Our helium compressors feed cryopumps, and any compressor oil that reaches the cold head freezes there and stops it. We need an exchangeable adsorber cartridge as the last cleaning stage on the compressor's high-pressure side.

1. Volume: 3,000 a year. It is a middle-priced service part.
2. Gas: helium with oil mist and vapour, up to 4.4 g/s at 21 to 23 bar and 10 to 40 °C. At full flow the adsorbing medium must hold at least 1.5 s of gas, reckoned on its bulk volume.
3. Life: 10,000 hours between exchanges. No dust from the medium may leave the unit.
4. Pressure: 28 bar design, 40 bar proof test.
5. Delivery: charged with clean helium at 14 bar, ports protected. The fitter connects and disconnects it with hand tools, without losing the charge or letting air in.
6. Lines: each ends in the female half of a half-inch self-sealing helium coupling with a 1-20 UNEF nut, tightened to 47 N m at most. Its sprung sleeve seals in a 17 mm bore and lands 2.4 mm behind our port's end face. Its fixed stem then comes out through the sleeve and stops 8.1 mm behind that face. The standard throat is 15 mm.
7. Port positions: gas enters 46 mm above the floor and leaves at 325 mm. The ports point 90° apart in plan, with end faces 122 mm from the unit's axis.
8. Port passage: at least 70 mm² when connected.
9. Mounting: four M6 or 1/4 in bolts on a 172 mm circle, 90° apart, the nearest 30° from each port, tightened from above. The pattern may be turned by up to 4°.
10. Handling: a hand on a spanner may push either port sideways with 200 N.
11. Room: 410 mm high and 250 x 250 mm in plan, ports protected. Mass: 8 kg at most, for one fitter.
12. Maker: a pressing, turning and welding shop. It stocks sheet and bar, but no large tube.

The designer's answer:

## What the gas and the pressure ask for

At 21 bar and 40 °C helium weighs about 3.2 kg/m³, so 4.4 g/s is 1.36 L/s. The required 1.5 s then needs 2.0 litres of medium. Activated carbon takes up oil vapour, but mist would clog its pores, so drops must be caught first.

At 28 bar a 146 mm bore pushes its end off with 2.8 × π/4 × 146² = 47 kN. That force settles the shape of the ends and their joint.

The valves see two opposite loads. The 14 bar charge presses them shut, but the vessel is evacuated before it is charged, and then the atmosphere tries to push them open.

## How wide, and how it closes

The floor bolts limit the width. A socket needs about 10 mm from bolt centre to vessel wall, which leaves 172 − 20 = 152 mm.

| Choice | Taken | Weighed against it | Why that loses |
|---|---|---|---|
| Width | 152 mm caps, 139 mm bore | 100 mm bore | 2.0 litres needs 260 mm of bed; with about 195 mm for ends and packing, 455 mm exceeds 410 |
| Ends | Dished, 3 mm | Flat plates | At 100 MPa they need 10.6 mm: 1.4 kg each against 0.5 kg for the dish |
| Closure | Lap weld, exchanged whole | Bolted lid for refilling | A flange outside this bore would hang over the floor bolts |
| Bed pressure | Compressed glass wool | Coil spring and sliding plate | More pieces, and the plate's running gap must be screened against grains |
| Ports | Coupling screwed to a welded adapter | Coupling welded in | Free-cutting steel welds badly, and its seals would have to survive welding and drying |

## Caps that carry the ports

Both ends use one cap, and turning the upper one in its jig gives the 90°. Its depth is a sum. The knuckle ends 31.2 mm from the crown, the 23.2 mm port hole follows 0.2 mm further on, 3.4 mm clears the shell's end, and the lap takes 15 mm: 73 mm in all. The port axis is thus 43 mm from the crown. The lower crown hangs 3 mm above the floor, and the unit is 368 mm high.

Hoop stress in the skirt is 2.8 × 149 / (2 × 3) = 70 MPa. At the edge of an unreinforced hole it peaks at about 2.5 times that, 174 MPa, or 248 MPa at proof pressure. That is above mild steel's 235 MPa, and the knuckle bends under pressure too, so the caps are P355.

The caps slip over the 145 mm shell with 1 mm of play, so neither needs a machined fit, and the jig sets the height. The fillet's specified throat is 2.5 mm: 47 kN / (π × 146 × 2.5) = 41 MPa. The lap also bends; I estimate 130 MPa with bending, still to be tested.

## A bed that stays tight

Gas enters the empty lower cap, where 34 mm of depth below the inlet's bore collects oil. It rises through 30 mm of glass wool, 151.5 mm of carbon and two felts. The carbon fills 2.3 litres and weighs 1.15 kg.

Loose grains would rub to dust, so the packing is clamped with about 300 N. The wool is bought 60 mm thick and packed to 30 mm, and follows the carbon as it settles. After 8 mm of settling I expect about 40% of the force to remain, ten times the bed's weight.

Perforated plates hold both ends. Their 5 mm holes are larger than the grains, so wool and felt do the retaining. A 55 mm split ring holds the upper plate down. It covers the slit round the plate, except at its own 3 mm split, and moves the tacks 57 mm away from the felt.

## Ports that shut themselves

A spring presses a poppet outward against a 45° seat. The spring has 1.6 mm wire, three active coils and a rate of about 5.2 N/mm. Compressed by 7.5 mm it gives 39 N, against 0.1 MPa × π/4 × 16² = 20 N from the atmosphere.

The shut poppet's tip lies 3.9 mm behind the end face, 1.5 mm deeper than the ledge where the line's sleeve lands. The sleeve therefore seals before the stem lifts the poppet. But it shuts in at least π/4 × 15² × 1.5 = 265 mm³ of air at each port, which then enters the helium. The tip must move closer to the ledge, with stroke and spring to match. As drawn, the stem pushes the poppet back 8.1 − 3.9 = 4.2 mm; its own stop is at 5 mm. Behind the standard throat, which the line's stem shares, the narrowest place is round the poppet's rim: π/4 × (20.3² − 17.6²) = 80 mm².

A spent unit is still charged, and must not be scrapped like that. The fitter therefore moves the new unit's dust caps to the spent one, and the outlet's cap, turned round, vents it. Its plain end holds a post 6 mm long, which lifts the poppet by 6 − 3.9 = 2.1 mm. Nearly five turns of thread hold the cap before the post touches. At 14 bar the lift takes 1.4 × π/4 × 16² + 39 = 320 N, which the thread gives by hand. The gas leaves through a 2 mm cross hole, which also grooves the cap's floor so that the port's end face cannot shut it in. The fitter wears gloves, and leaves the cap on.

## Pieces and how they are made

| Piece | Material | Process | What it asks of the shape |
|---|---|---|---|
| End cap, 2 | P355, 3 mm | Deep drawn, skirt ironed | Generous knuckle, hole pierced afterwards |
| Shell | S235, 3 mm | Laser-cut, rolled, seam welded, sized | Flush seam, turned lead-ins |
| Base | S235, 2 mm | Blanked, pressed, pierced | Gentle cone, slots last |
| Perforated plate, 2 | S235, 2 mm | Pierced and blanked | Flat, webs wider than the sheet is thick |
| Spacer ring | S235, 2 mm | Laser-cut, rolled | Left open |
| Port adapter, 2 | S235 | Turned | Thread away from the weld |
| Coupling body, 2 | 11SMnPb30, zinc plated | Turned from hexagon bar | Chamber and seat in one chucking |
| Poppet, dust cap, 2 each | 11SMnPb30, zinc plated | Turned | Thread relief in both ends of the cap |
| Retainer, 2 | Sintered steel | Pressed, sintered | Two levels, no undercuts |
| Poppet seal, 2 | Chloroprene | Moulded on the poppet | Parting line off the sealing cone |
| Spring, 2 | Stainless 301 | Coiled | Closed ends |
| Felts, face gaskets, 2 each | Felt, chloroprene | Die cut | Plain outlines |

Carbon, glass wool, O-rings and filler wire are bought.

## Keeping heat and water off the packing

1. Weld an adapter into each cap and the base to the lower cap.
2. Tack the lower plate in the shell, weld the shell into the lower cap, then wash and dry.
3. Load wool, dried carbon and felts. Press down the upper plate and ring, and tack the ring's top edge.
4. Weld on the upper cap.
5. Proof test with dry gas, since water would spoil the carbon, and in a closed steel chamber, since a burst would throw fragments. Dry under vacuum and paint.
6. Screw on the finished couplings, evacuate, leak test, charge and fit the dust caps.

## Check against the brief

| Need | Verdict |
|---|---|
| 3,000 a year, middle price | Processes suit the volume; not costed |
| 1.5 s in the medium | Met: 2.30 / 1.36 = 1.7 s |
| 10,000 hours, no dust | To be tested |
| 28 bar | To be tested: hoop stress is 70 MPa, but the knuckles, port holes and laps carry more |
| 40 bar proof | To be tested, the lap joint above all; the couplings go on later and need a proof test of their own |
| Holds 14 bar; connects without loss or air | Missed while a seized nut can unscrew the coupling, and while each port traps air; the seals are to be tested |
| Line interface and port positions | Met: 46, 325 and 122 mm, 90° apart |
| Passage of 70 mm² | Met behind the standard throat: 80 mm² |
| Bolts, turned by 4° | Not shown: the slots allow almost 5° with 1/4 in bolts, but at 4° only 0.12 mm of radial room is left for errors of the bolt circle; wider or curved slots would give more |
| 200 N on a port | To be tested: I estimate about 150 MPa in the base |
| Room | Met: 368 mm high, 230 x 230 mm in plan |
| 8 kg | Met: about 7.3 kg, of which steel 6.1 and packing 1.2 |

Besides the air trapped at the ports, four weak spots remain. The closing weld's toe is 36 mm from the felt, where I estimate the wall at up to 200 °C, so weld heat must be controlled, and the felt's fibre, not specified yet, chosen to stand it. The coupling has no lock on its adapter: it is tightened to 60 N m against the line nut's 47, and the fitter must hold its hexagon with a second spanner. If that is forgotten, a seized nut can unscrew it under pressure, so the coupling must get a positive lock before the design is released. The model doesn't have one. A pin through the collar into the thread would open a way past the O-ring, and only 3 mm of the adapter's neck stands clear of its weld, so the lock's shape has to be worked out, and the torque of a seized nut measured. A spent unit is discarded whole, steel included. A dust cap turned round by mistake empties a new unit, and only its plain end warns of that. Before release the vent end needs a guard that has to be taken off first; none is drawn yet.

design.py (build123d, millimetres) builds the pieces and their assembly, and ends with product, the parts list, where each made piece names the folder of its shop programs. Its other words: bodies: what moves as one, the first standing still; joins: how the copies of a body hold; joints: a tree, each at 0 in the pose drawn; after: joints that move first; stops: copies that meet at the end of a range; springs: their two ends; order: each copy with the way it comes from, and how far; show: about six seconds of the product at work; stands: false if it is held, hung or bolted down; mounted: what a wall, door or bench holds; comes_out: pulls right out; part_of: the larger machine; yearly: how many are made in a year; spec: the ratings, loads, sizes and flows of such a product; fills: oil, gas, sand, potting or vacuum in a vessel, not drawn.

FILE: design.py
"""Oil-vapour adsorber for a cryopump helium compressor: a welded canister of carbon with two self-sealing couplings."""
from math import asin, cos, degrees, hypot, radians, sin, sqrt, tan

from build123d import *


# Vessel
HEIGHT = 368
CAP_D, CAP_DEPTH = 152, 73
CROWN_R, KNUCKLE_R, CROWN_FLAT_D, FLAT_BLEND_R = 140, 18, 40, 60
WALL = 3
LAP, LAP_PLAY = 15, 1  # the caps slip over the shell unmachined; the welding jig sets the depth
SHELL_D = CAP_D - 2 * WALL - LAP_PLAY  # no stock tube: rolled, seam welded flush at the back, and sized
LEAD_L, LEAD_DEPTH, BORE_CHAMFER = 3, 1, 0.6  # lead the shell into the caps, and plates and packing into the shell
SEAM_L = 6  # leg of the girth weld along the shell; its other leg covers the cap's whole rim
FLOOR_GAP = 3  # under the lower dome
PORT_DROP = 43  # crown to port axis
CROWN_Z = sqrt(CROWN_R**2 - (CROWN_FLAT_D / 2) ** 2)  # from the flat to the crown's centre
SHELL_BORE = SHELL_D - 2 * WALL
SHELL_Z = FLOOR_GAP + CAP_DEPTH - LAP
SHELL_L = HEIGHT - CAP_DEPTH + LAP - SHELL_Z

# Base: the slots take M6 or 1/4 in bolts of the compressor's floor
BASE_D, BASE_T = 190, 2
CONE_D, CONE_ANGLE, BASE_BEND_R = 147, 35, 4
SEAT_HOLE_D = 100  # the lower dome sits in it
SLOTS, SLOT_L, SLOT_W, SLOT_CIRCLE, SLOT_START = 4, 25, 7, 172, 60
BASE_H = FLOOR_GAP + CROWN_Z - sqrt(CROWN_R**2 - (SEAT_HOLE_D / 2) ** 2)

# Packing: it is pressed down, and the ring is tacked under that load.
# The fine glass wool, packed to half its loft, is the spring that follows the carbon as it settles
PACKING_N = 300
PLATE_D, PLATE_T = SHELL_BORE - 0.4, 2  # slips into the sized bore; flat, to clamp wool and felt out to the wall
PERF_D, PERF_PITCH, PERF_FIELD_D = 5, 8, 116
WOOL_D, WOOL_LOFT, WOOL_H = SHELL_BORE + 6, 60, 30  # as bought, and its height as packed
FELTS, FELT_D, FELT_T, FELT_SQUEEZE = 2, SHELL_BORE + 3, 5, 0.5  # drawn as cut: oversize at the wall, squeezed 15%
RING_H, RING_T, RING_GAP = 55, 2, 3  # covers the slit round the upper plate, and keeps the felt away from the welds
WOOL_Z = SHELL_Z + PLATE_T
RING_Z = SHELL_Z + SHELL_L - RING_H
UPPER_PLATE_Z = RING_Z - PLATE_T
FELT_STEP = FELT_T - FELT_SQUEEZE
FELT_Z = UPPER_PLATE_Z - FELTS * FELT_STEP
CARBON_Z = WOOL_Z + WOOL_H
CARBON_H = FELT_Z + FELT_SQUEEZE - CARBON_Z

# Coupling body: male half of the 1/2 in self-sealing helium coupling; z runs outward from its rear face
PORT_R = CAP_D / 2 + 8  # vessel axis to that face
NOSE_THREAD, PITCH = 25.4, 1.27  # 1-20 UNEF
UNDERCUT_D, UNDERCUT_L = 23.7, 2.65  # lets the jam nut of a panel run up to the hexagon
BODY_L, COLLAR_D, COLLAR_L = 38, 26.5, 6.5
HEX_AF, HEX_L, HEX_CHAMFER = 28, 5, 0.6
EDGE, THREAD_CHAMFER = 0.3, 0.8
REAR_THREAD, REAR_THREAD_END = 22.225, 10  # 7/8-20 UNEF, tightened to 60 N m, above the 47 N m of a hose's nut
ORING_BORE, ORING_CORD = 19.5, 2
GLAND_D, GLAND_L, GLAND_MOUTH, GLAND_LEAD = 22.7, 3.15, 23.7, 0.8  # squeezes the O-ring by a fifth
RETAINER_BORE = 20.8  # its step to the chamber stops the retainer
CHAMBER_D, THROAT_D, SEAT_Z = 20.3, 15, 32.5  # a 45 degree seat ends at the throat
# The female half's sleeve seals in the gasket's bore and lands on the ledge behind it before the stem lifts the sunk poppet
GASKET_D, GASKET_BORE, GASKET_T = 22, 17, 1.5  # the female half's body then closes on its face
LIP_D, LIP_L, RECESS_L = 20, 0.8, 1.6  # keep the gasket in
HEX_TOP = COLLAR_L + HEX_L
THREAD_Z = HEX_TOP + UNDERCUT_L
HEX_CORNERS = HEX_AF / cos(radians(30))
SEAT_FOOT_Z = SEAT_Z - (CHAMBER_D - THROAT_D) / 2
GASKET_Z = BODY_L - LIP_L - RECESS_L

# Port adapter: z runs outward from its shoulder
NECK_D, NECK_L = 26, PORT_R - CAP_D / 2
TAIL_D, TAIL_L, TAIL_PLAY = 23, 7, 0.2  # passes through the skirt, clear of the knuckle, and is welded on both sides
SPIGOT_L, PASSAGE_D, FUNNEL_D, FUNNEL_L = 9.5, 12, 18, 6
BEAD_Z, BEAD_L, BEAD_D, BEAD_R = -3, 8, 36, 25  # the hollow face of the weld round the neck, which runs out in the skirt

# Valve: the poppet's z runs outward from its spring seat
STROKE, COUPLED = 5, 4.2  # to the stop, and as far as the female half's stem pushes it
SPRING_D, SPRING_WIRE, SPRING_COILS, SPRING_FREE, SPRING_L = 17, 1.6, 3, 23, 15.5  # stays shut on a vacuum
RETAINER_D, LEGS, LEG_W, LEG_H = RETAINER_BORE + 0.05, 3, 3, 4  # pressed in up to the step
HUB_D, HUB_H, GUIDE_D = 7, 7, 4
STEM_D, STOP_D, PILOT_D, PILOT_L = GUIDE_D - 0.15, 6, 13.4, 1.5
RIM_D, RIM_L, TIP_D, TIP_L = 17.6, 2, 13, 0.6  # the rim's chamfer lands on the seat
SEAL_BORE, SEAL_D, SEAL_T, SEAL_EDGE_Z = 11.5, 16, 2, 0.9
RETAINER_Z = REAR_THREAD_END
SPRING_Z = RETAINER_Z + LEG_H
POPPET_Z = SPRING_Z + SPRING_L
STEM_END = RETAINER_Z - POPPET_Z
STOP_Z = STEM_END + HUB_H + STROKE
HEAD_L = RIM_L + SEAL_T + TIP_L

# Dust cap: its diamond knurl is rolled on the lathe
DUST_D, DUST_L, DUST_CHAMFER = 29, 13, 0.7
KNURL_TEETH, KNURL_ANGLE, KNURL_DEPTH = 56, 30, 0.25
DUST_DEPTH, RELIEF_D, RELIEF_L = 10.5, 25.8, 2.65
# Turned round, its plain end vents a spent unit: the post lifts the poppet, and the cross hole also grooves the floor
VENT_D, VENT_FLOOR_Z, VENT_END = 28.2, 14.5, 23.5
POST_D, POST_L, VENT_HOLE_D = 10, 6, 2
DUST_Z = BODY_L - DUST_DEPTH
CAP_OFF = 24 * 360

ON_FLOOR = (Align.CENTER, Align.CENTER, Align.MIN)


def half_section(*points):
    """The face to revolve about Z, from (diameter, z) corners."""
    with BuildSketch(Plane.XZ) as section:
        with BuildLine():
            Polyline(*[(d / 2, z) for d, z in points], close=True)
        make_face()
    return section.sketch


def dome(inset, depth):
    """The solid within a cap's surface, inset from its outside; crown down, on the origin."""
    crown, knuckle, centre_r = CROWN_R - inset, KNUCKLE_R - inset, CAP_D / 2 - KNUCKLE_R
    angle = asin(centre_r / (crown - knuckle))
    flat = (sqrt(crown**2 - (CROWN_Z - inset) ** 2), inset)
    blend = (crown * sin(angle), CROWN_Z - crown * cos(angle))
    skirt = (centre_r + knuckle, CROWN_Z - (crown - knuckle) * cos(angle))
    with BuildPart() as solid:
        with BuildSketch(Plane.XZ) as section:
            with BuildLine():
                RadiusArc(flat, blend, -crown)
                RadiusArc(blend, skirt, -knuckle)
                Polyline(skirt, (skirt[0], depth), (0, depth), (0, inset), flat)
            make_face()
            fillet(section.vertices().sort_by_distance(flat)[0], FLAT_BLEND_R - inset)
        revolve(axis=Axis.Z)
    return solid.part


def make_end_cap():
    with BuildPart() as cap:
        add(dome(0, CAP_DEPTH))
        add(dome(WALL, CAP_DEPTH), mode=Mode.SUBTRACT)
        with BuildSketch(Plane.YZ), Locations((0, PORT_DROP)):
            Circle((TAIL_D + TAIL_PLAY) / 2)
        extrude(amount=CAP_D, mode=Mode.SUBTRACT)
    return cap.part


def ring(outside, bore, length):
    with BuildPart() as part:
        with BuildSketch():
            Circle(outside / 2)
            Circle(bore / 2, mode=Mode.SUBTRACT)
        extrude(amount=length)
    return part.part


def disc(d, height):
    with BuildPart() as part:
        Cylinder(d / 2, height, align=ON_FLOOR)
    return part.part


def make_shell():
    end_d = SHELL_D - 2 * LEAD_DEPTH
    with BuildPart() as shell:
        revolve(half_section((SHELL_BORE, 0), (end_d, 0), (SHELL_D, LEAD_L), (SHELL_D, SHELL_L - LEAD_L),
                             (end_d, SHELL_L), (SHELL_BORE, SHELL_L)), Axis.Z)
        chamfer(shell.edges().filter_by(GeomType.CIRCLE).group_by(SortBy.RADIUS)[0], BORE_CHAMFER)
    return shell.part


def make_girth_weld():
    """The fillet on a cap's rim."""
    with BuildPart() as weld:
        revolve(half_section((SHELL_D, 0), (CAP_D, 0), (SHELL_D, SEAM_L)), Axis.Z)
    return weld.part


def base_form(lift, d):
    """The solid under the base's sheet, up to a surface lifted off its underside."""
    rise = BASE_H - BASE_T
    foot = CONE_D / 2 - (BASE_T - lift) * tan(radians(CONE_ANGLE / 2))
    top = foot - rise / tan(radians(CONE_ANGLE))
    with BuildPart() as form:
        with BuildSketch(Plane.XZ) as section:
            Polygon((0, -BASE_H), (d / 2, -BASE_H), (d / 2, lift), (foot, lift), (top, rise + lift), (0, rise + lift), align=None)
            fillet(section.vertices().sort_by_distance((foot, lift))[0], BASE_BEND_R + BASE_T - lift)
            fillet(section.vertices().sort_by_distance((top, rise + lift))[0], BASE_BEND_R + lift)
        revolve(axis=Axis.Z)
    return form.part


def slot_places():
    return PolarLocations(SLOT_CIRCLE / 2, SLOTS, SLOT_START)


def make_base():
    with BuildPart() as base:
        add(base_form(BASE_T, BASE_D))
        add(base_form(0, BASE_D), mode=Mode.SUBTRACT)
        with BuildSketch():
            Circle(SEAT_HOLE_D / 2)
            with slot_places():
                SlotOverall(SLOT_L, SLOT_W, rotation=90)
        extrude(amount=BASE_H, mode=Mode.SUBTRACT)
    return base.part


def perforations():
    """Centres of the plate's holes, staggered at 60 degrees."""
    steps = range(-PERF_FIELD_D // PERF_PITCH, PERF_FIELD_D // PERF_PITCH)
    grid = [((i + j % 2 / 2) * PERF_PITCH, j * PERF_PITCH * sin(radians(60))) for j in steps for i in steps]
    return [at for at in grid if hypot(*at) <= PERF_FIELD_D / 2]


def make_perforated_plate():
    with BuildPart() as plate:
        with BuildSketch():
            Circle(PLATE_D / 2)
            with Locations(*perforations()):
                Circle(PERF_D / 2, mode=Mode.SUBTRACT)
        extrude(amount=PLATE_T)
    return plate.part


def make_spacer_ring():
    """Split, so that it is spread tight against the shell's wall."""
    with BuildPart() as spacer:
        add(ring(SHELL_BORE, SHELL_BORE - 2 * RING_T, RING_H))
        Box(RING_GAP, SHELL_BORE, RING_H, align=(Align.CENTER, Align.MIN, Align.MIN), mode=Mode.SUBTRACT)
    return spacer.part


def make_glass_wool():
    return disc(SHELL_BORE, WOOL_H)  # a porous mat; drawn solid and as packed


def make_carbon_bed():
    return disc(SHELL_BORE, CARBON_H)  # loose granules, drawn as the room they fill


def make_felt_pad():
    return disc(FELT_D, FELT_T)


def make_port_adapter():
    back = -NECK_L - TAIL_L
    with BuildPart() as adapter:
        revolve(half_section((0, back), (TAIL_D, back), (TAIL_D, -NECK_L), (NECK_D, -NECK_L), (NECK_D, 0), (ORING_BORE, 0),
                             (ORING_BORE, GLAND_L), (REAR_THREAD, GLAND_L), (REAR_THREAD, SPIGOT_L), (0, SPIGOT_L)), Axis.Z)
        chamfer(adapter.edges().sort_by(Axis.Z)[-1], THREAD_CHAMFER)
        passage = half_section((0, back), (PASSAGE_D, back), (PASSAGE_D, SPIGOT_L - FUNNEL_L), (FUNNEL_D, SPIGOT_L), (0, SPIGOT_L))
        revolve(passage, Axis.Z, mode=Mode.SUBTRACT)
    return adapter.part


def make_port_weld():
    """The fillet between an adapter's neck and the cap, whose crown lies toward -X."""
    top, foot = (NECK_D / 2, BEAD_Z), (BEAD_D / 2, BEAD_Z - BEAD_L)
    with BuildPart() as weld:
        with BuildSketch(Plane.XZ):
            with BuildLine():
                RadiusArc(foot, top, BEAD_R)
                Polyline(top, (top[0], foot[1]), foot)
            make_face()
        revolve(axis=Axis.Z)
        add(Location((-PORT_DROP, 0, -PORT_R), (0, 90, 0)) * dome(0, CAP_DEPTH), mode=Mode.SUBTRACT)
    return weld.part


def make_coupling_body():
    lip_z = BODY_L - LIP_L
    with BuildPart() as body:
        with BuildSketch(Plane.XY.offset(COLLAR_L)):
            RegularPolygon(HEX_CORNERS / 2, 6)
        extrude(amount=HEX_L)
        corners = half_section((0, COLLAR_L), (HEX_AF, COLLAR_L), (HEX_CORNERS, COLLAR_L + HEX_CHAMFER),
                               (HEX_CORNERS, HEX_TOP - HEX_CHAMFER), (HEX_AF, HEX_TOP), (0, HEX_TOP))
        revolve(corners, Axis.Z, mode=Mode.INTERSECT)
        Cylinder(COLLAR_D / 2, COLLAR_L, align=ON_FLOOR)
        Cylinder(NOSE_THREAD / 2, BODY_L, align=ON_FLOOR)
        chamfer(body.edges().sort_by(Axis.Z)[0], EDGE)
        chamfer(body.edges().sort_by(Axis.Z)[-1], THREAD_CHAMFER)
        undercut = half_section((NOSE_THREAD, HEX_TOP), (UNDERCUT_D, HEX_TOP), (UNDERCUT_D, THREAD_Z), (NOSE_THREAD, THREAD_Z))
        revolve(undercut, Axis.Z, mode=Mode.SUBTRACT)
        chamber = half_section((0, 0), (GLAND_MOUTH, 0), (GLAND_D, GLAND_LEAD), (GLAND_D, GLAND_L), (REAR_THREAD, GLAND_L),
                               (REAR_THREAD, REAR_THREAD_END), (RETAINER_BORE, REAR_THREAD_END), (RETAINER_BORE, SPRING_Z),
                               (CHAMBER_D, SPRING_Z), (CHAMBER_D, SEAT_FOOT_Z), (THROAT_D, SEAT_Z), (0, SEAT_Z))
        revolve(chamber, Axis.Z, mode=Mode.SUBTRACT)
        mouth = half_section((0, SEAT_Z), (THROAT_D, SEAT_Z), (THROAT_D, GASKET_Z), (GASKET_D, GASKET_Z), (GASKET_D, lip_z),
                             (LIP_D, lip_z), (LIP_D, BODY_L), (0, BODY_L))
        revolve(mouth, Axis.Z, mode=Mode.SUBTRACT)
    return body.part


def make_poppet():
    with BuildPart() as poppet:
        revolve(half_section((0, STEM_END), (STEM_D, STEM_END), (STEM_D, STOP_Z), (STOP_D, STOP_Z), (PILOT_D, -PILOT_L),
                             (PILOT_D, 0), (RIM_D, 0), (RIM_D, RIM_L - EDGE), (RIM_D - 2 * EDGE, RIM_L), (SEAL_BORE, RIM_L),
                             (SEAL_BORE, RIM_L + SEAL_T), (TIP_D, RIM_L + SEAL_T), (TIP_D, HEAD_L), (0, HEAD_L)), Axis.Z)
        circles = poppet.edges().filter_by(GeomType.CIRCLE).sort_by(Axis.Z)
        chamfer([circles[0], circles[-1]], EDGE)
    return poppet.part


def make_poppet_seal():
    """Drawn as moulded: the charge presses its edge 0.3 into the seat, with room to bulge on both sides."""
    with BuildPart() as seal:
        revolve(half_section((SEAL_BORE, 0), (SEAL_D, 0), (SEAL_D, SEAL_EDGE_Z), (TIP_D, SEAL_T), (SEAL_BORE, SEAL_T)), Axis.Z)
    return seal.part


def spider(d):
    """The retainer's outline, with legs that reach out to a diameter."""
    with BuildSketch() as outline:
        with PolarLocations(0, LEGS):
            Rectangle(d, LEG_W, align=(Align.MIN, Align.CENTER))
        Circle(HUB_D / 2)
        Circle(d / 2, mode=Mode.INTERSECT)
    return outline.sketch


def make_retainer():
    with BuildPart() as retainer:
        extrude(spider(RETAINER_D), LEG_H)
        extrude(spider(PILOT_D), HUB_H)
        Hole(GUIDE_D / 2)
    return retainer.part


def make_spring():
    return ring(SPRING_D, SPRING_D - 2 * SPRING_WIRE, SPRING_L)


def make_face_gasket():
    return ring(GASKET_D, GASKET_BORE, GASKET_T)


def make_o_ring():
    with BuildPart() as o_ring:
        Torus((ORING_BORE + ORING_CORD) / 2, ORING_CORD / 2)
    return o_ring.part


def knurl_groove(hand):
    """One V groove of the knurl, right-handed (1) or left-handed (-1)."""
    twist = degrees(DUST_L * tan(radians(KNURL_ANGLE)) / (DUST_D / 2))
    with BuildSketch() as vee, Locations((DUST_D / 2, 0)):
        RegularPolygon(KNURL_DEPTH, 4)
    return Solid.extrude_linear_with_rotation(vee.face(), (0, 0, 0), (0, 0, DUST_L), hand * twist)


def make_dust_cap():
    with BuildPart() as cap:
        Cylinder(DUST_D / 2, DUST_L, align=ON_FLOOR)
        chamfer(cap.edges().filter_by(GeomType.CIRCLE), DUST_CHAMFER)
        Cylinder(NOSE_THREAD / 2, DUST_DEPTH, align=ON_FLOOR, mode=Mode.SUBTRACT)
        with Locations((0, 0, DUST_DEPTH - RELIEF_L)):
            Cylinder(RELIEF_D / 2, RELIEF_L, align=ON_FLOOR, mode=Mode.SUBTRACT)
        root, relief_end, post_end = DUST_L - 1, VENT_FLOOR_Z + RELIEF_L, VENT_FLOOR_Z + POST_L
        revolve(half_section((0, root), (VENT_D, root), (VENT_D, VENT_END), (NOSE_THREAD, VENT_END), (NOSE_THREAD, relief_end),
                             (RELIEF_D, relief_end), (RELIEF_D, VENT_FLOOR_Z), (POST_D, VENT_FLOOR_Z), (POST_D, post_end),
                             (0, post_end)), Axis.Z)
        with Locations((0, 0, VENT_FLOOR_Z)):
            Cylinder(VENT_HOLE_D / 2, DUST_D, rotation=(0, 90, 0), mode=Mode.SUBTRACT)
        for groove in (knurl_groove(1), knurl_groove(-1)):
            with PolarLocations(0, KNURL_TEETH):
                add(groove, mode=Mode.SUBTRACT)
    return cap.part


BOTTOM, TOP = Location((0, 0, FLOOR_GAP), (0, 0, -90)), Location((0, 0, HEIGHT), (180, 0, 0))
INLET = Plane((0, -PORT_R, FLOOR_GAP + PORT_DROP), x_dir=(0, 0, 1), z_dir=(0, -1, 0))
OUTLET = Plane((PORT_R, 0, HEIGHT - PORT_DROP), x_dir=(0, 0, -1), z_dir=(1, 0, 0))
PORTS = [(1, "inlet", INLET), (2, "outlet", OUTLET)]


def at_ports(z, piece):
    return [port.location * Pos(0, 0, z) * piece for _, _, port in PORTS]


def on_axis(port, z):
    return port.origin + port.z_dir * z


def put(copy, way, travel):
    return {"put": [copy], "from": way, "travel": travel}


def adapter_steps(n, port):
    return [put(f"Port adapter-{n}", port.z_dir, 20), put(f"Port weld-{n}", port.z_dir, 25)]  # the bead is laid, not slid on


def girth_weld_step(n):
    return {"put": [f"Girth weld-{n}"], "in_place": "poured"}  # molten filler


def coupling_steps(n, port):
    """The coupling is built on the bench, screwed on over its O-ring, and capped."""
    out = port.z_dir
    return [
        # The seal is moulded in place, not pushed on
        {"group": f"poppet {n}", "steps": [{"put": [f"Poppet-{n}"]}, put(f"Poppet seal-{n}", out, 10)]},
        {"group": f"coupling {n}", "steps": [
            {"put": [f"Coupling body-{n}"]}, put(f"@poppet {n}", -out, 40), put(f"Spring-{n}", -out, 40),
            put(f"Retainer-{n}", -out, 25), put(f"Face gasket-{n}", out, 10)]},
        put(f"O-ring-{n}", out, 15), put(f"@coupling {n}", out, 15), put(f"Dust cap-{n}", out, 15)]


if __name__ == "__main__":
    end_cap, seam, plate = make_end_cap(), make_girth_weld(), make_perforated_plate()
    felt, body = make_felt_pad(), make_coupling_body()
    assembly = Compound(children=[
        Location() * make_base(),  # Base-1
        *[end * end_cap for end in (BOTTOM, TOP)],  # End cap
        *[end * Pos(0, 0, CAP_DEPTH) * seam for end in (BOTTOM, TOP)],  # Girth weld
        Location((0, 0, SHELL_Z)) * make_shell(),  # Shell-1
        *[Location((0, 0, z)) * plate for z in (SHELL_Z, UPPER_PLATE_Z)],  # Perforated plate
        Location((0, 0, WOOL_Z)) * make_glass_wool(),  # Glass wool-1
        Location((0, 0, CARBON_Z)) * make_carbon_bed(),  # Carbon bed-1
        *[Location((0, 0, FELT_Z + k * FELT_STEP)) * felt for k in range(FELTS)],  # Felt pad
        Location((0, 0, RING_Z)) * make_spacer_ring(),  # Spacer ring-1
        *at_ports(0, make_port_adapter()),  # Port adapter
        *at_ports(0, make_port_weld()),  # Port weld
        *at_ports(GLAND_L / 2, make_o_ring()),  # O-ring
        INLET.location * body,  # Coupling body-1
        OUTLET.location * Rot(Z=90) * body,  # Coupling body-2
        *at_ports(RETAINER_Z, make_retainer()),  # Retainer
        *at_ports(SPRING_Z, make_spring()),  # Spring
        *at_ports(POPPET_Z, make_poppet()),  # Poppet
        *at_ports(POPPET_Z + RIM_L, make_poppet_seal()),  # Poppet seal
        *at_ports(GASKET_Z, make_face_gasket()),  # Face gasket
        *at_ports(DUST_Z, make_dust_cap()),  # Dust cap
    ])


def thread(male, d, start, end):
    return {"male": male, "d": d, "pitch": PITCH, "from": [0, 0, start], "to": [0, 0, end]}


UP, DOWN = [0, 0, 1], [0, 0, -1]
GREY, FREE_CUTTING = "#5b5f63 paint", "free-cutting steel 11SMnPb30"
DESIGN_BAR, CHARGE_BAR = 28, 14

product = {
    "name": "Cryopump compressor adsorber",
    "yearly": 3000,
    "part_of": "cryopump helium compressor",
    "stands": False, "mounted": ["Base-1"],  # in use it is bolted to the compressor's floor
    "pieces": {
        "Base": {"folder": "base", "material": "mild steel S235", "finish": GREY},
        "End cap": {"folder": "end_cap", "material": "pressure vessel steel P355", "finish": GREY},
        "Shell": {"folder": "shell", "material": "mild steel S235", "finish": GREY},
        # The welds that show are laid from filler wire, and drawn as smooth beads
        "Girth weld": {"bought": "MIG filler wire G3Si1, as laid", "material": "steel", "finish": GREY, "grams": 38},
        "Port weld": {"bought": "TIG filler rod W3Si1, as laid", "material": "steel", "finish": GREY, "grams": 6},
        "Perforated plate": {"folder": "perforated_plate", "material": "mild steel S235", "finish": "steel"},
        "Spacer ring": {"folder": "spacer_ring", "material": "mild steel S235", "finish": "steel"},
        "Glass wool": {"bought": f"glass wool coalescing filter medium {WOOL_D} x {WOOL_LOFT}", "material": "glass wool",
                       "finish": "white", "grams": 70},
        "Carbon bed": {"bought": "activated carbon filter granules, 6 to 8 mesh, dried", "material": "activated carbon",
                       "finish": "black", "grams": 1150},
        "Felt pad": {"folder": "felt_pad", "material": "felt", "finish": "white felt"},
        "Port adapter": {"folder": "port_adapter", "material": "mild steel S235", "finish": GREY,
                         "threads": [thread(True, REAR_THREAD, GLAND_L, SPIGOT_L)]},
        "O-ring": {"bought": f"ORING {ORING_BORE}x{ORING_CORD}", "material": "rubber CR"},
        "Coupling body": {"folder": "coupling_body", "material": FREE_CUTTING, "finish": "zinc steel",
                          "threads": [thread(False, REAR_THREAD, GLAND_L, REAR_THREAD_END),
                                      thread(True, NOSE_THREAD, THREAD_Z, BODY_L)]},
        "Retainer": {"folder": "retainer", "material": "sintered steel", "finish": "steel"},
        "Spring": {"folder": "spring", "material": "stainless spring steel 301", "finish": "stainless steel"},
        "Poppet": {"folder": "poppet", "material": FREE_CUTTING, "finish": "zinc steel"},
        "Poppet seal": {"folder": "poppet_seal", "material": "rubber CR", "finish": "black rubber"},
        "Face gasket": {"folder": "face_gasket", "material": "rubber CR", "finish": "black rubber"},
        "Dust cap": {"folder": "dust_cap", "material": FREE_CUTTING, "finish": "zinc steel",
                     "threads": [thread(False, NOSE_THREAD, 0, DUST_DEPTH - RELIEF_L),
                                 thread(False, NOSE_THREAD, VENT_FLOOR_Z + RELIEF_L, VENT_END)]},
    },
    "bodies": {
        "vessel": ["Shell-1"],
        **{f"{name} poppet": [f"Poppet-{n}", f"Poppet seal-{n}"] for n, name, _ in PORTS},
        **{f"{name} cap": [f"Dust cap-{n}"] for n, name, _ in PORTS},
    },
    "joins": [
        ["Base-1", "End cap-1", "weld"],  # MIG, from below, round the seat hole
        ["Perforated plate-1", "Shell-1", "weld"],  # six TIG tacks from below
        ["Spacer ring-1", "Perforated plate-2", "weld"],  # tacked on the bench, opposite the ring's split
        ["Spacer ring-1", "Shell-1", "weld"],  # six TIG tacks, on the top edge only
        *[join for n in (1, 2) for join in (
            # Gas-tight MIG fillet from the cap's rim to the shell, on a rotator: throat 2.5, 500 J/mm at most
            [f"Girth weld-{n}", f"End cap-{n}", "weld"], [f"Girth weld-{n}", "Shell-1", "weld"],
            # Gas-tight TIG fillets inside and outside, with the adapter screwed into a copper jig that holds it square
            [f"Port adapter-{n}", f"End cap-{n}", "weld"],
            [f"Port weld-{n}", f"End cap-{n}", "weld"], [f"Port weld-{n}", f"Port adapter-{n}", "weld"],
            [f"Retainer-{n}", f"Coupling body-{n}", "press"],
            [f"Poppet seal-{n}", f"Poppet-{n}", "overmould"])],
    ],
    "joints": [joint for _, name, port in PORTS for joint in (
        {"name": f"{name} cap", "type": "screw", "on": "vessel", "moves": f"{name} cap", "at": on_axis(port, DUST_Z),
         "axis": port.z_dir, "pitch": PITCH, "range": [0, CAP_OFF], "comes_out": True},
        {"name": f"{name} valve", "type": "slide", "on": "vessel", "moves": f"{name} poppet", "at": on_axis(port, POPPET_Z),
         "axis": -port.z_dir, "range": [0, STROKE], "after": {f"{name} cap": CAP_OFF}})],
    "stops": [stop for n, name, _ in PORTS for stop in (
        {"joint": f"{name} cap", "at": 0, "between": [f"Dust cap-{n}", f"Coupling body-{n}"]},
        {"joint": f"{name} valve", "at": 0, "between": [f"Poppet-{n}", f"Coupling body-{n}"]},
        {"joint": f"{name} valve", "at": STROKE, "between": [f"Poppet-{n}", f"Retainer-{n}"]})],
    "springs": [{"copy": f"Spring-{n}", "from": ["vessel", on_axis(port, SPRING_Z)], "to": [f"{name} poppet", on_axis(port, POPPET_Z)]}
                for n, name, port in PORTS],
    "order": [
        {"put": ["Base-1"]}, put("End cap-1", UP, 30), *adapter_steps(1, INLET),
        # The lower seam is welded, and the vessel washed and dried, before any packing goes in
        {"group": "shell", "steps": [{"put": ["Shell-1"]}, put("Perforated plate-1", DOWN, 20)]},
        put("@shell", UP, 30), girth_weld_step(1),
        put("Glass wool-1", UP, SHELL_L),
        put("Carbon bed-1", UP, SHELL_L),  # poured and vibrated, not slid in as a block
        put("Felt pad-1", UP, 80), put("Felt pad-2", UP, 80),
        {"group": "upper plate", "steps": [{"put": ["Perforated plate-2"]}, put("Spacer ring-1", UP, 20)]},
        put("@upper plate", UP, 80),
        {"group": "top", "steps": [{"put": ["End cap-2"]}, *adapter_steps(2, OUTLET)]},
        put("@top", UP, 30), girth_weld_step(2),
        # The vessel is proof tested with dry gas, dried under vacuum at 100 C and painted. With its couplings on, and before
        # the caps, it is evacuated, purged, leak tested and charged with 99.9995% helium
        *[step for n, _, port in PORTS for step in coupling_steps(n, port)],
    ],
    "fills": [{"in": "Shell-1", "of": "helium", "litres": 4.5, "bar": CHARGE_BAR}],
    "show": [
        {"move": {"inlet cap": CAP_OFF, "outlet cap": CAP_OFF}, "seconds": 2},
        {"move": {"inlet valve": COUPLED, "outlet valve": COUPLED}, "seconds": 1},
        {"move": {"inlet valve": 0, "outlet valve": 0}, "seconds": 1},
        {"move": {"inlet cap": 0, "outlet cap": 0}, "seconds": 2},
    ],
    "spec": {
        "size": [None, None, HEIGHT], "grams": 7000, "bar": DESIGN_BAR, "range_c": [10, 40],
        "meets": ["helium", "compressor oil"],
        "wetted": ["Shell-1", "Spacer ring-1", "Glass wool-1", "Carbon bed-1",
                   *[f"{piece}-{n}" for n in (1, 2) for piece in (
                       "End cap", "Perforated plate", "Felt pad", "Port adapter", "O-ring", "Coupling body", "Retainer",
                       "Spring", "Poppet", "Poppet seal", "Face gasket")]],
        "mates": [*[[f"Coupling body-{n}", "1-20 UNEF", on_axis(port, BODY_L), port.z_dir] for n, _, port in PORTS],
                  ["Base-1", f"PCD {SLOT_CIRCLE}"]],
        "loads": [*[{"in": copy, "bar": DESIGN_BAR} for copy in ("Shell-1", "End cap-1", "End cap-2", "Coupling body-1", "Coupling body-2")],
                  *[{"on": f"Perforated plate-{n}", "newtons": PACKING_N, "way": way} for n, way in ((1, DOWN), (2, UP))],
                  {"on": "Coupling body-2", "newtons": 200, "way": [0, 1, 0], "at": on_axis(OUTLET, DUST_Z)}],  # a hand on the spanner
        # The gas passes through the pores of wool, carbon and felt, which are drawn solid
        "flows": [{"of": "helium", "bar": DESIGN_BAR, "bore": 10,
                   "in": on_axis(INLET, BODY_L - LIP_L), "out": on_axis(OUTLET, BODY_L - LIP_L),
                   "open": {"inlet valve": COUPLED, "outlet valve": COUPLED}, "shut": {"inlet valve": 0, "outlet valve": 0}}],
    },
}
